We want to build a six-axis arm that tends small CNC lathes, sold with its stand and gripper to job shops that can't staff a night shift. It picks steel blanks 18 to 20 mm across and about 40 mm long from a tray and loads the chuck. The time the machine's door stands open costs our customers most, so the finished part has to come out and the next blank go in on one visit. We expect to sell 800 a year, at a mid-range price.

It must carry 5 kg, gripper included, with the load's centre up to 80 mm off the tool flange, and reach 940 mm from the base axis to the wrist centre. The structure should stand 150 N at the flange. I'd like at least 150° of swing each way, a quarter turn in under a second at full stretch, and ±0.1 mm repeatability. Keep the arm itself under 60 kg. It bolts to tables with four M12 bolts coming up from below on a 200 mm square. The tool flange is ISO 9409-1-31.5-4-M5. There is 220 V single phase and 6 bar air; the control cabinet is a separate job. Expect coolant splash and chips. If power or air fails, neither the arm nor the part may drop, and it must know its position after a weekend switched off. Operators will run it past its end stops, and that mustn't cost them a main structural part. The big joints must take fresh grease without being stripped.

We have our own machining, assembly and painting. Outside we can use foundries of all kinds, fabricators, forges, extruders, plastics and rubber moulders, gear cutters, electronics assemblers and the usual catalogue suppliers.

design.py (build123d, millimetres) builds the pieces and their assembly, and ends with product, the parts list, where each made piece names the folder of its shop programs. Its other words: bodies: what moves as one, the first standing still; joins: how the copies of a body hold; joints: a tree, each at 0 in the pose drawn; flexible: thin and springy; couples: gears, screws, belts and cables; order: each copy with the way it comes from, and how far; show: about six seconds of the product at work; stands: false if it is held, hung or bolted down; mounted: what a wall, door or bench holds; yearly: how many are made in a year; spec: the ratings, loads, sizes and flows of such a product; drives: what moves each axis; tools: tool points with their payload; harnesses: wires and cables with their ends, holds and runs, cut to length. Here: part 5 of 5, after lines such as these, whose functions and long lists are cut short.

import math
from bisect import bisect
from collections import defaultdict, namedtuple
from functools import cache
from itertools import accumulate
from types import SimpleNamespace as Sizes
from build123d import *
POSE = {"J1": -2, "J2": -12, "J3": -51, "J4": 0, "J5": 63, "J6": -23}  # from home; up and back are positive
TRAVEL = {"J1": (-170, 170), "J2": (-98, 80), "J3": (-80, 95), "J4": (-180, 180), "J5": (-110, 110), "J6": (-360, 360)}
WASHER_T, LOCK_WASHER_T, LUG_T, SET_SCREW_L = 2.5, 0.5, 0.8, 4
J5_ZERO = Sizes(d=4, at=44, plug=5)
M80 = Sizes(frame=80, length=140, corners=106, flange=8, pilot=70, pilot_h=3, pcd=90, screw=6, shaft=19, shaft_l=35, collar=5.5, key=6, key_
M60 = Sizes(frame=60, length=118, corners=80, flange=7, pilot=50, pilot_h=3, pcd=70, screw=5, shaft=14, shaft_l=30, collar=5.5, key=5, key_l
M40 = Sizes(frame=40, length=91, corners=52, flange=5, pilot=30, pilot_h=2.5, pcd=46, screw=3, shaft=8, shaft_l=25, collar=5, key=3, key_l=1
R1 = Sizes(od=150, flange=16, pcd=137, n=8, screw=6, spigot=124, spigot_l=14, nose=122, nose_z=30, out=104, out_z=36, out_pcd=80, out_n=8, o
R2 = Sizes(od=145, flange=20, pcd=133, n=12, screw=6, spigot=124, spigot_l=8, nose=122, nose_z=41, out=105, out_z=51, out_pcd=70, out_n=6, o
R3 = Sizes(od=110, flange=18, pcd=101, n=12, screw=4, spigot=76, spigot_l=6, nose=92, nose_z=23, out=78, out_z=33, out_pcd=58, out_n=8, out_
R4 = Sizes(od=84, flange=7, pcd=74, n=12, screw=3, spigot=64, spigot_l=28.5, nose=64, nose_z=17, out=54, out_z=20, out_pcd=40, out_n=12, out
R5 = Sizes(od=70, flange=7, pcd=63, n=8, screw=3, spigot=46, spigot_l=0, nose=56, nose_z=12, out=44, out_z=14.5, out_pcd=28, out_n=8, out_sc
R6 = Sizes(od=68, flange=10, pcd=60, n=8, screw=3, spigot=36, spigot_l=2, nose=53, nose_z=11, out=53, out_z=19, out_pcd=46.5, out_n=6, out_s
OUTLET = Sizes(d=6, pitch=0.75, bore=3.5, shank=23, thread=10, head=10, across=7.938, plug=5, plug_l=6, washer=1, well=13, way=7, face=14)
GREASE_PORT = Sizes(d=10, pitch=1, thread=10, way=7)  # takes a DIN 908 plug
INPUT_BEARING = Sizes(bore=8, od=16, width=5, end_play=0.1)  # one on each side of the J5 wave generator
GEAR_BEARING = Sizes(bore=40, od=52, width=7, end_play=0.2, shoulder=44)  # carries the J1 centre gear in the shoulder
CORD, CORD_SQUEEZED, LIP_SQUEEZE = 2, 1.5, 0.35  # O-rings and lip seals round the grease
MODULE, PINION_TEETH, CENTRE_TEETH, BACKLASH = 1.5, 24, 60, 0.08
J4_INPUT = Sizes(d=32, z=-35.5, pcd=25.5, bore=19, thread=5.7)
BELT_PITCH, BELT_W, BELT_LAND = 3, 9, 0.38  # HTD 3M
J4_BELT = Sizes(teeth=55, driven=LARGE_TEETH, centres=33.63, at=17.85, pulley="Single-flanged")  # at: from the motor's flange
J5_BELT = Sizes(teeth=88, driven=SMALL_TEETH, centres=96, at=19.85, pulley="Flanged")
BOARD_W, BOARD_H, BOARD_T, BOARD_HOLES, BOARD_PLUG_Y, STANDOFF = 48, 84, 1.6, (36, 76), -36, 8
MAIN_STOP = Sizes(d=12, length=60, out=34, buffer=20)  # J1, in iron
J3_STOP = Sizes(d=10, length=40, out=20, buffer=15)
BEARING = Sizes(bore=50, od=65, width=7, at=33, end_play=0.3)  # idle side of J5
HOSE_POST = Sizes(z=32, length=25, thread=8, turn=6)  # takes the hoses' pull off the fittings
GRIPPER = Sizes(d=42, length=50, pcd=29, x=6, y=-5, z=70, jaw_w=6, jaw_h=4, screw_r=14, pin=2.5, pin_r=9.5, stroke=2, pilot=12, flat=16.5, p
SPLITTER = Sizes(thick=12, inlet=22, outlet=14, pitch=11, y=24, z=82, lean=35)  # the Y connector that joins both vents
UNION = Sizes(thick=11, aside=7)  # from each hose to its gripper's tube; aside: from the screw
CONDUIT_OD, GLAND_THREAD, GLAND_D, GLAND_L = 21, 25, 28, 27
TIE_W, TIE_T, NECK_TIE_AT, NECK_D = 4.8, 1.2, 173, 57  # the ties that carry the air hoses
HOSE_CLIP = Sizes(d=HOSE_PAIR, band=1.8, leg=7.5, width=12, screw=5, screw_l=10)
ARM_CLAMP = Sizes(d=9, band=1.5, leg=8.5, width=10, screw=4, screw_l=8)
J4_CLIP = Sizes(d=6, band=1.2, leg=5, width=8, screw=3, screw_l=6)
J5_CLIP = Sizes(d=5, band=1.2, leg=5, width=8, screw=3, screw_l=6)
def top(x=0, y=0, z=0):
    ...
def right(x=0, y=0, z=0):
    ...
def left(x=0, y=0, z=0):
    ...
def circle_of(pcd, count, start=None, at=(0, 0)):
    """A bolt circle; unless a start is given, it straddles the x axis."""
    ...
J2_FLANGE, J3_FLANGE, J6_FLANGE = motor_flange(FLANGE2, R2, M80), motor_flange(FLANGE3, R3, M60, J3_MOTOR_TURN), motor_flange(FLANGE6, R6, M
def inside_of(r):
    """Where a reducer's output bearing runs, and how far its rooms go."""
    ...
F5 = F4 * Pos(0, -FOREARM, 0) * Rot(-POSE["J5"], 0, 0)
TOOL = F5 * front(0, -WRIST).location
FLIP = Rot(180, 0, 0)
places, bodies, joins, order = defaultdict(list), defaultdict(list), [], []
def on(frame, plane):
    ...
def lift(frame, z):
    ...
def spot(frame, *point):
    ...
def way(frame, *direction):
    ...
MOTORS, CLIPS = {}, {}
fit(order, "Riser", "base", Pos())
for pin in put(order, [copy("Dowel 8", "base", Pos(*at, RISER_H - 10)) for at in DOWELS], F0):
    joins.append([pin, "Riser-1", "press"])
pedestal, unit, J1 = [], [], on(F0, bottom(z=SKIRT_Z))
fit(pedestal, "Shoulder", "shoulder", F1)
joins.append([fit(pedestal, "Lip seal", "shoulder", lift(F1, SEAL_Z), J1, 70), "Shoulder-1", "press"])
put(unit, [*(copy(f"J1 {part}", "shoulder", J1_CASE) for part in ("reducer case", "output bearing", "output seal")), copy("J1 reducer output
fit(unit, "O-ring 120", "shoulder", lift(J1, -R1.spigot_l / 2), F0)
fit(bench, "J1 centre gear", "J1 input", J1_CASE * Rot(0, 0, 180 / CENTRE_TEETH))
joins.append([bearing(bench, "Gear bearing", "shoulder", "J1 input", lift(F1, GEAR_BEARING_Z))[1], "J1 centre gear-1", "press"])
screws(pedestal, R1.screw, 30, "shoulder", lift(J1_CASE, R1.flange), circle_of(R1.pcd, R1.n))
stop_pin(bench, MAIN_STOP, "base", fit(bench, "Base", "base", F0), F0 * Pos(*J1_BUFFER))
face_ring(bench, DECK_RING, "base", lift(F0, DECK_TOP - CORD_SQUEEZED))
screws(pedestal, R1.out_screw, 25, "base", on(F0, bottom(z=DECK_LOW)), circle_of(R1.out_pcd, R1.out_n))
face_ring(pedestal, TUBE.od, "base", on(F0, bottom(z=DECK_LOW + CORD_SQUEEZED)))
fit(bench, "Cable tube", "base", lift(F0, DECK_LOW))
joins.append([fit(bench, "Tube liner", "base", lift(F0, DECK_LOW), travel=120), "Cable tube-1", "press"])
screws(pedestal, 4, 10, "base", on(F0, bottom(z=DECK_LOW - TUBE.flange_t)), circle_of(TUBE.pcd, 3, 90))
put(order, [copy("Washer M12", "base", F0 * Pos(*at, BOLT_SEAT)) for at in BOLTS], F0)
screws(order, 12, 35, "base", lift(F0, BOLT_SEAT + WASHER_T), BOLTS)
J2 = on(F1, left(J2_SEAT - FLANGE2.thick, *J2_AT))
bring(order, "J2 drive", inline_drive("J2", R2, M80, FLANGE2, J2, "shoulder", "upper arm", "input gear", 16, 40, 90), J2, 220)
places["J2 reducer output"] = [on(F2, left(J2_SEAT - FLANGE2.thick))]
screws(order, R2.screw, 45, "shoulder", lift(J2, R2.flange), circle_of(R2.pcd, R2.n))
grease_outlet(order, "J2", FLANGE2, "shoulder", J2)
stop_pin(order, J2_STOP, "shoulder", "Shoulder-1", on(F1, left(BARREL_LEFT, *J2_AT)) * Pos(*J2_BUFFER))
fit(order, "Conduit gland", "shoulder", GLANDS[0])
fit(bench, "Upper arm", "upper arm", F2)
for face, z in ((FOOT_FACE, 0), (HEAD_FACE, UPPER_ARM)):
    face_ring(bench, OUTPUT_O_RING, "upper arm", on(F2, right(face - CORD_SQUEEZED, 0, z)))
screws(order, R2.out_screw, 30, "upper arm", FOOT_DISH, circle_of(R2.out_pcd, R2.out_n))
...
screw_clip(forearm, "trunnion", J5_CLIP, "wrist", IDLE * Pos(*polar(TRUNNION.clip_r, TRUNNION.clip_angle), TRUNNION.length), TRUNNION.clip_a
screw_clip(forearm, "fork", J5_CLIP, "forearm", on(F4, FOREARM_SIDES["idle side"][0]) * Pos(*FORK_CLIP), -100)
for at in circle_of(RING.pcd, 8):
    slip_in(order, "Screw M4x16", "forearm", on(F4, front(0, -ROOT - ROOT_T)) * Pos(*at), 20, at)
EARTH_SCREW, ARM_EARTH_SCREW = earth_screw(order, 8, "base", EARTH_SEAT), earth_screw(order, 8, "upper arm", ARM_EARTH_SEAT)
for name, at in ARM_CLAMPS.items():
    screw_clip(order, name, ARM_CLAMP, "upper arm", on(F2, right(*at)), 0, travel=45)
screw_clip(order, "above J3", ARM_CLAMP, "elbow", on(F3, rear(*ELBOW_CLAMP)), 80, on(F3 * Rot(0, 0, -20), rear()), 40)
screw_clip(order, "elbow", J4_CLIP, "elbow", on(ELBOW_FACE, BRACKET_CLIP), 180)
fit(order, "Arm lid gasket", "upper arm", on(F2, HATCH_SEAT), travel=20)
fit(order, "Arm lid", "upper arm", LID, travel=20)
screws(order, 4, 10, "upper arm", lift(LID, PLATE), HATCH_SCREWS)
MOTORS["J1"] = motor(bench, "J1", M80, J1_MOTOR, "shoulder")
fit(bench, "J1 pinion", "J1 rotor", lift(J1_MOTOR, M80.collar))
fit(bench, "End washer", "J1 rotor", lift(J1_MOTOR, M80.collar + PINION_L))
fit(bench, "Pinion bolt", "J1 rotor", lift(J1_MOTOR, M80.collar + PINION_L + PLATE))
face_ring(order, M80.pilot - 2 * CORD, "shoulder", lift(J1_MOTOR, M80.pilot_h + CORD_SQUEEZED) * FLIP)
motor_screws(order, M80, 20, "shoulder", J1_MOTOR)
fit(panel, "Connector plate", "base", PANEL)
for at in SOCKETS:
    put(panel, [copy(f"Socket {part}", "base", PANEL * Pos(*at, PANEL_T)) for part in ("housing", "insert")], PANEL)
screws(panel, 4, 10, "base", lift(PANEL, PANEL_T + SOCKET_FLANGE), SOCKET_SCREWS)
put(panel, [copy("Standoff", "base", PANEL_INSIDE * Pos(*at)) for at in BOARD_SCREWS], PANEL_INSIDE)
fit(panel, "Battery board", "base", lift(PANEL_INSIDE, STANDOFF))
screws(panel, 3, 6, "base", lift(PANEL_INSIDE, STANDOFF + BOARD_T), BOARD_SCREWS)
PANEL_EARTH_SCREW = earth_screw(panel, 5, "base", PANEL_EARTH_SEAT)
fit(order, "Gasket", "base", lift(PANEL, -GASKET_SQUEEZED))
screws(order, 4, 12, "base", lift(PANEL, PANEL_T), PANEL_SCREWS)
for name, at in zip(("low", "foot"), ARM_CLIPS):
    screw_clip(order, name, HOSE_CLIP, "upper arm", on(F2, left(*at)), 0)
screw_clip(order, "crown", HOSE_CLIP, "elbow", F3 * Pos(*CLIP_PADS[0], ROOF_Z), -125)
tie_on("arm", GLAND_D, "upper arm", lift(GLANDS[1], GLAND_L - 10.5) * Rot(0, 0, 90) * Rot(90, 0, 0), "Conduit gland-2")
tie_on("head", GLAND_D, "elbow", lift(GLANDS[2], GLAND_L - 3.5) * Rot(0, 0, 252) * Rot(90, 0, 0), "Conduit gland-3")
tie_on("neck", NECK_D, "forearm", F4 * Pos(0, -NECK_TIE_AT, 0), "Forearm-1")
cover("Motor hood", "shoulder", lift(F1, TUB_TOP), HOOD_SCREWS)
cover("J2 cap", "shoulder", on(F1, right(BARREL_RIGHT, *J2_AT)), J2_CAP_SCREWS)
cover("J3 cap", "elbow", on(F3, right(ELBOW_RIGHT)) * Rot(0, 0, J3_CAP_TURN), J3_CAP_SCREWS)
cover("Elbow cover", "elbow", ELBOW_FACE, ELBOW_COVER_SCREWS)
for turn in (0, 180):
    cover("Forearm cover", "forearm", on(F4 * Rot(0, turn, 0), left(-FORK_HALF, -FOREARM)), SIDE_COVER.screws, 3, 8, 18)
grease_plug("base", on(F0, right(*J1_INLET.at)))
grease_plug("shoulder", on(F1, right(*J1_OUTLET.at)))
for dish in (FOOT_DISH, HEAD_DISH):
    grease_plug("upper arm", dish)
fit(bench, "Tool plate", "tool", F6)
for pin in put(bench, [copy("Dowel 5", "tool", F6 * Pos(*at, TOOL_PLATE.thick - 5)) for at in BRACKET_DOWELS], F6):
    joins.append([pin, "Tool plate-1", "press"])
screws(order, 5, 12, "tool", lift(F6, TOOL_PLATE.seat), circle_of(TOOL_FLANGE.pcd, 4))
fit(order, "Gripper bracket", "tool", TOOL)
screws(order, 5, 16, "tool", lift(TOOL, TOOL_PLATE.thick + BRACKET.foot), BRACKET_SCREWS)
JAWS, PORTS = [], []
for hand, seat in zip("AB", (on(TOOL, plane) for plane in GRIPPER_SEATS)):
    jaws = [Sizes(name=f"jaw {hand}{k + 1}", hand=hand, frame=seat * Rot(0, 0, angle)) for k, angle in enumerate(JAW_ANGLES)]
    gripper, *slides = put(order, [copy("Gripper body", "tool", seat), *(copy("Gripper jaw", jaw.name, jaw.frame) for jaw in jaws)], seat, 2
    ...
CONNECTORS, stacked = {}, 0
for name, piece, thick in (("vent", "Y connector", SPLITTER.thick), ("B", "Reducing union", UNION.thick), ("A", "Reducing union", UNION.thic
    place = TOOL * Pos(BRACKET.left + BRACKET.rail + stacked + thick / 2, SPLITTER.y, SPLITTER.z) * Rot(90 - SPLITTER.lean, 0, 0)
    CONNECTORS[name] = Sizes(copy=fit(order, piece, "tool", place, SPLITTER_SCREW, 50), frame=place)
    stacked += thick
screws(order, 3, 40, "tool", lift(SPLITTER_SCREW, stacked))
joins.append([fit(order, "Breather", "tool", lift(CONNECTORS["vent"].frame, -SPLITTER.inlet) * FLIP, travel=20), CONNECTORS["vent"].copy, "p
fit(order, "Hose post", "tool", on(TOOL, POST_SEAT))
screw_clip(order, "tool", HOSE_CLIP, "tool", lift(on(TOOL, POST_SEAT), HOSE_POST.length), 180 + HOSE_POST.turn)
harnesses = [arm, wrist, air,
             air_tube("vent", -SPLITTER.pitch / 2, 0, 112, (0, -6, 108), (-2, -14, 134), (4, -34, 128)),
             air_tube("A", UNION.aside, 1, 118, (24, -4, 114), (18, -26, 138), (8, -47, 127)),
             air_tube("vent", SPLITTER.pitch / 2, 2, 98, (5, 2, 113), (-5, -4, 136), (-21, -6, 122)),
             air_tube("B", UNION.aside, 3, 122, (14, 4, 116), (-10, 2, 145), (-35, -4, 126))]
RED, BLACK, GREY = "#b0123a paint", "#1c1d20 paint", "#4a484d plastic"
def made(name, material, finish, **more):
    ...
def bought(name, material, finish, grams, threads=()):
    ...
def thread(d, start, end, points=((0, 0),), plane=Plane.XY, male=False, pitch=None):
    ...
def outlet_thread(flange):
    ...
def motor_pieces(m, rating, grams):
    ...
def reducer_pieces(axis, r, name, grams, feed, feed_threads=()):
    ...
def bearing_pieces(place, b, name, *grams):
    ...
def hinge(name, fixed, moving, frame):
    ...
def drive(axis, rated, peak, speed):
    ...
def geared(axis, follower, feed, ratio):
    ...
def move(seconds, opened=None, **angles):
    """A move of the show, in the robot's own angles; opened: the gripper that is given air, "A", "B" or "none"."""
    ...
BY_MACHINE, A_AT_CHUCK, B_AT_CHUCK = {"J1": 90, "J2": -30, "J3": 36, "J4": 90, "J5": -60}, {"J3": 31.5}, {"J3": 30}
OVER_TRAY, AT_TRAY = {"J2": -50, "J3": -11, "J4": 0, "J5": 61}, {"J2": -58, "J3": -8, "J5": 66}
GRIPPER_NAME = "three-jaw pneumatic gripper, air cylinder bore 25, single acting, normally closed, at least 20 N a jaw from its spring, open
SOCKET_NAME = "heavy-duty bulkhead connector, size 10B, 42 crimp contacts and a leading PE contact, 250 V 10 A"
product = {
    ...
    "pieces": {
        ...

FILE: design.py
        **made("Shoulder", "aluminium A356", RED),
        **made("Upper arm", "aluminium A356", RED),
        **made("Elbow", "aluminium A356", RED),
        **made("Forearm", "aluminium A356", RED),
        **made("Wrist", "aluminium A356", RED),
        **made("Inlet cover", "aluminium A356", BLACK),
        **made("Motor hood", "ABS", "black plastic"),
        **made("J2 cap", "ABS", "black plastic"),
        **made("J3 cap", "ABS", "black plastic"),
        **made("Elbow cover", "ABS", GREY),
        **made("Forearm cover", "ABS", GREY),
        **made("J2 motor flange", "aluminium 6061-T6", "aluminium", threads=outlet_thread(J2_FLANGE)),
        **made("J3 motor flange", "aluminium 6061-T6", "aluminium", threads=outlet_thread(J3_FLANGE)),
        **made("J6 motor flange", "aluminium 6061-T6", "aluminium"),
        **made("J5 input housing", "aluminium 6061-T6", "aluminium"),
        **made("Stop pin 60", "alloy steel 42CrMo4", "blackened steel"),
        **made("Stop pin 40", "alloy steel 42CrMo4", "blackened steel"),
        **made("Stop pin 80", "alloy steel 42CrMo4", "blackened steel"),
        **made("Stop bush", "alloy steel 42CrMo4", "blackened steel"),
        **made("Grease outlet", "brass C360", "brass", threads=thread(OUTLET.d, OUTLET.thread - OUTLET.shank, -OUTLET.shank, male=True, pitch=OUTLET.pitch)),
        **made("J1 pinion", "alloy steel 42CrMo4", "steel"),
        **made("End washer", "mild steel S235", "steel"),
        **made("Cable tube", "steel C45", "steel"),
        **made("Tube liner", "acetal (POM)", "white plastic"),
        **made("Output ring", "steel C45", "blackened steel"),
        **made("Cable sleeve", "acetal (POM)", "white plastic"),
        **made("J4 pulley", "aluminium 6061-T6", "aluminium"),
        **made("J4 motor plate", "mild steel S235", "zinc steel"),
        **made("J5 motor plate", "mild steel S235", "zinc steel"),
        **made("Cable bracket", "mild steel S235", "zinc steel"),
        **made("Trunnion", "steel C45", "blackened steel"),
        **made("Tool flange", "stainless steel 303", "stainless steel"),
        **made("Connector plate", "mild steel S235", BLACK),
        **made("Arm lid", "mild steel S235", RED),
        **made("Arm lid gasket", "rubber NBR", "black rubber"),
        **made("Gasket", "rubber NBR", "black rubber"),
        **made("Inlet cover gasket", "rubber NBR", "black rubber"),
        **made("Motor hood gasket", "rubber NBR", "black rubber"),
        **made("J2 cap gasket", "rubber NBR", "black rubber"),
        **made("J3 cap gasket", "rubber NBR", "black rubber"),
        **made("Elbow cover gasket", "rubber NBR", "black rubber"),
        **made("Forearm cover gasket", "rubber NBR", "black rubber"),
        **made("Battery board", "FR4", "green plastic"),
        **made("Stop block", "steel C45", "blackened steel"),
        **made("Tool plate", "aluminium 6061-T6", "aluminium"),
        **made("Gripper bracket", "aluminium 6061-T6", "aluminium"),
        **made("Finger", "stainless steel 303", "stainless steel"),
        **motor_pieces(M80, "750 W, 2.39 N m", 2900),
        **motor_pieces(M60, "400 W, 1.27 N m", 1500),
        **motor_pieces(M40, "100 W, 0.32 N m", 640),
        **reducer_pieces("J1", R1, "hollow cycloidal reducer with centre gear and main bearings, 170 N m", (1920, 90, 2500, 690, 3), "centre gear"),
        **reducer_pieces("J2", R2, "cycloidal reducer size 20E with input gear and main bearings, 167 N m", (1750, 85, 2680, 185, 3), "input gear"),
        **reducer_pieces("J3", R3, "strain wave reducer, flat unit 32, 83 N m", (785, 35, 555, 525, 2), "wave generator"),
        **reducer_pieces("J4", R4, "strain wave reducer, hollow unit size 17, 16 N m", (455, 14, 160, 165, 1.5), "wave generator", thread(3, J4_INPUT.z, J4_INPUT.z + J4_INPUT.thread, circle_of(J4_INPUT.pcd, 6))),
        **reducer_pieces("J5", R5, "strain wave reducer, flat unit 17, open at the back, wave generator on a shaft, 11 N m", (183, 8, 110, 39, 1.2), "wave generator"),
        **reducer_pieces("J6", R6, "strain wave reducer, flat unit 14, 5.4 N m", (172, 8, 148, 72, 1.2), "wave generator"),
        **{f"Key {m.key}": bought(f"parallel key DIN6885 A {m.key} x {m.key} x {m.key_l}, steel C45", "steel C45", "steel", grams) for m, grams in ((M80, 6.7), (M60, 3.7), (M40, 0.7))},
        **{f"{kind} pulley": bought(f"timing pulley HTD 3M, 24 teeth, 9 mm belt, {kind.lower()}, no hub, bore 8 with keyway", "aluminium 6061", "aluminium", grams, thread(3, 5.4, 10, plane=right()))
           for kind, grams in (("Flanged", 11), ("Single-flanged", 9.5), ("Plain", 8))},
        **{f"{axis} belt": bought(f"timing belt round-tooth 3 mm, 9 wide, endless, {belt.teeth * BELT_PITCH} long, {belt.teeth} teeth", "rubber", "black rubber", grams) | {"flexible": True}
           for axis, belt, grams in (("J4", J4_BELT, 3), ("J5", J5_BELT, 5))},
        **bearing_pieces("Idle", BEARING, "thin section ball bearing 6810-2RS", 28, 24),
        **bearing_pieces("Gear", GEAR_BEARING, "thin section ball bearing 6808", 18, 15),
        **bearing_pieces("Input", INPUT_BEARING, "sealed ball bearing 688-2RS", 2.2, 1.6),
        "Lip seal": bought("rotary shaft seal 30 x 47 x 7, type A, nbr", "rubber NBR", "black rubber", 12),
        **{name: {"bought": name.replace("O-ring", "ORING") + f"x{CORD}"} for name in places if name.startswith("O-ring")},
        "Grease plug": bought("screw plug DIN908 M10x1, steel, hexagon socket 5", "mild steel S235", "zinc steel", 7, thread(GREASE_PORT.d, 0, -8, male=True, pitch=GREASE_PORT.pitch)),
        "Plug ring": bought("flat sealing ring DIN 7603 10 x 14 x 1, aluminium, for M10", "aluminium", "aluminium", 0.2),
        **{f"Buffer {s.buffer}": bought(f"urethane rubber bush {s.d - 0.5} x {s.buffer} x {s.out}, 90 Shore A", "rubber", "black rubber", grams) for s, grams in ((MAIN_STOP, 8.6), (J3_STOP, 2.6))},
        "Socket housing": bought(SOCKET_NAME, "aluminium A380", "grey paint", 95),
        "Socket insert": bought(SOCKET_NAME, "PC", "light grey plastic", 60),
        "Standoff": bought("male-female hexagon standoff M3 x 8 + 3, 5.5 across flats, brass", "brass", "brass", 1.6, thread(3, 0, -3, male=True) + thread(3, STANDOFF, STANDOFF - 5.5)),
        "Hose post": bought("male-female hexagon standoff M5 x 25 + 8, 8 across flats, steel", "steel", "zinc steel", 10.5, thread(5, 0, -HOSE_POST.thread, male=True) + thread(5, HOSE_POST.length, HOSE_POST.length - 10)),
        "Conduit gland": bought("conduit gland M25 x 1.5 for 21 mm corrugated conduit, nylon", "PA6", "black plastic", 14, thread(GLAND_THREAD, 0, -10, male=True, pitch=1.5)),
        **{f"Loop clamp {c.d}": bought(f"vinyl-dipped steel loop clamp for a {c.d} mm bundle, band {c.width} wide, hole for M{c.screw}", "steel", "black paint", grams)
           for c, grams in ((HOSE_CLIP, 7), (ARM_CLAMP, 4), (J4_CLIP, 1.5), (J5_CLIP, 1.3))},
        **{f"Hose tie {d}": bought(f"double-loop cable tie 4.8 x {length}, nylon", "PA6", "white plastic", length / 200) | {"flexible": True} for d, length in ((GLAND_D, 200), (NECK_D, 300))},
        "Gripper body": bought(GRIPPER_NAME, "aluminium 6061", "aluminium", 160, thread(3, 0, 6, circle_of(GRIPPER.pcd, 4)) + thread(5, 0, -5, [(0, z) for z in GRIPPER.ports], right(GRIPPER.flat))),
        "Gripper jaw": bought(GRIPPER_NAME, "steel", "bright steel", 6, thread(3, 0, -6, [(GRIPPER.screw_r, 0)], top(z=GRIPPER.length + GRIPPER.jaw_h))),
        "Air fitting": bought("miniature push-in fitting M5, 4 mm tube, straight, 10 bar", "brass", "nickel", 3, thread(5, 0, -4, male=True)),
        "Y connector": bought("push-in Y connector, 6 mm to two 4 mm tubes, 10 bar", "PBT", "light grey plastic", 7),
        "Reducing union": bought("push-in reducing union with mounting hole, 6 mm to 4 mm tube, 10 bar", "PBT", "light grey plastic", 5),
        "Breather": bought("plug-in breather filter, 6 mm stem, porous polyethylene", "HDPE", "white plastic", 0.5),
        "Sealing washer": {"bought": f"NYLON M{OUTLET.plug}"},
        "Dowel 8": {"bought": "ISO2338 8x20"},
        "Dowel 5": {"bought": "ISO2338 5x10"},
        "Dowel 2.5": {"bought": "ISO2338 2.5x6"},
        "Washer M12": {"bought": "ISO7089 M12"},
        "Lock washer": bought("toothed lock washer DIN 6797 A 4.3, for an earth lug", "spring steel", "zinc steel", 0.1),
        "Pinion bolt": {"bought": "ISO4017 M6x16"},
        "J6 end screw": {"bought": "ISO7380 M3x8"},
        "Zero hole plug": {"bought": f"ISO4026 M{J5_ZERO.plug}x{J5_ZERO.plug}"},
        "Set screw": {"bought": f"ISO4026 M3x{SET_SCREW_L}"},
        **{name: {"bought": name.replace("Screw", "ISO4762")} for name in places if name.startswith("Screw")},
        **{f"Screw {size}": {"bought": f"ISO4762 {size}", "finish": "zinc steel"} for size in ("M3x8", "M4x16", "M5x16")},  # zinc flake on those that lie in the open
    },
    "bodies": dict(bodies),
    "joins": joins,  # the screws also get thread locker, the stop pins retainer, and the J2, J3 and J6 motor flanges, the J4 and J5 reducers, the output ring, both sides of the wrist, the tool flange and the J5 input housing liquid sealant

    "joints": [
        hinge("J1", "base", "shoulder", lift(J1, inside_of(R1).rollers) * FLIP),
        hinge("J2", "shoulder", "upper arm", lift(J2, inside_of(R2).rollers)),
        hinge("J3", "upper arm", "elbow", lift(J3, inside_of(R3).rollers)),
        hinge("J4", "elbow", "forearm", lift(J4, inside_of(R4).rollers)),
        hinge("J5", "forearm", "wrist", on(F5, left())),
        hinge("J6", "wrist", "tool", lift(J6, inside_of(R6).rollers)),
        *[hinge(f"{axis} rotor", link, f"{axis} rotor", MOTORS[axis].frame) for axis, link in zip(TRAVEL, ("shoulder", "shoulder", "elbow", "elbow", "forearm", "wrist"))],
        hinge("J1 input", "shoulder", "J1 input", J1),
        hinge("J4 input", "elbow", "J4 input", J4),
        hinge("J5 input", "forearm", "J5 input", J5 * FLIP),
        *[{"name": jaw.name, "type": "slide", "on": "tool", "moves": jaw.name, "at": spot(jaw.frame, GRIPPER.screw_r, 0, GRIPPER.length), "axis": way(jaw.frame, 1, 0, 0), "range": [0, GRIPPER.stroke]} for jaw in JAWS],
    ],
    "couples": [
        geared("J1", "input", "centre gear", -R1.ratio),
        {"follows": "J1 rotor", "drive": "J1 input", "ratio": -CENTRE_TEETH / PINION_TEETH, "between": ["J1 pinion-1", "J1 centre gear-1"]},
        geared("J2", "rotor", "input gear", R2.ratio),
        geared("J3", "rotor", "wave generator", R3.ratio),
        geared("J4", "input", "wave generator", -R4.ratio),
        {"follows": "J4 rotor", "drive": "J4 input", "between": [MOTORS["J4"].pulley, "J4 pulley-1"], "belt": "J4 belt-1"},
        geared("J5", "input", "wave generator", -R5.ratio),
        {"follows": "J5 rotor", "drive": "J5 input", "between": [MOTORS["J5"].pulley, J5_PULLEY], "belt": "J5 belt-1"},
        geared("J6", "rotor", "wave generator", -R6.ratio),
    ],
    # The lugs and stop blocks meet their buffers 1 to 2 degrees past both ends of J1, J2 and J3.
    "drives": [
        drive("J1", 170, 425, 237), drive("J2", 167, 412, 267), drive("J3", 76, 213, 370),
        drive("J4", 16, 34, 337), drive("J5", 11, 23, 600), drive("J6", 5.4, 18, 588),
        *[{"joint": jaw.name, "by": jaw.by, "rated": 20, "peak": 30, "speed": 40} for jaw in JAWS],
    ],
    "tools": [{"on": "Tool flange-1", "at": spot(TOOL), "payload_kg": 5}],  # with the gripper; J5 holds it with its centre up to 99 mm beyond the flange
    "harnesses": harnesses,
    "order": order,
    # A takes a blank from the tray. At the machine B takes the finished part and A loads the blank; B then sets the part down.
    "show": [
        move(0.8, "A", **OVER_TRAY, J1=-5),
        move(0.3, **AT_TRAY),
        move(0.2, "none"),
        move(0.3, **OVER_TRAY),
        move(1.0, "B", **BY_MACHINE),
        move(0.3, **B_AT_CHUCK),
        move(0.2, "none"),
        move(0.2, **BY_MACHINE),
        move(0.4, J6=-113),
        move(0.3, **A_AT_CHUCK),
        move(0.2, "A"),
        move(0.2, **BY_MACHINE),
        move(1.0, "none", **OVER_TRAY, J1=-15, J6=67),
        move(0.3, **AT_TRAY),
        move(0.2, "B"),
        move(0.3, **OVER_TRAY),
        move(0.8, "none", **POSE),
    ],
    "stands": False,  # it works bolted down, behind the cell's guard
    "mounted": ["Riser-1"],
    "spec": {"grams": 53000 + 9300 + 860,
             "volts": 220, "watts": 2 * 750 + 400 + 3 * 100,
             "loads": [{"on": "Tool flange-1", "newtons": 150, "way": [0, 0, -1], "at": spot(TOOL)}],  # the payload at 3 g
             "flows": [{"of": "air", "bar": 6, "in": spot(CONNECTORS[hand].frame, 0, UNION.aside, 2 - SPLITTER.inlet), "out": spot(CONNECTORS[hand].frame, 0, UNION.aside, SPLITTER.outlet - 2), "bore": 2.5} for hand in "AB"],
             "mates": [["Tool flange-1", "PCD 31.5"]]},
}
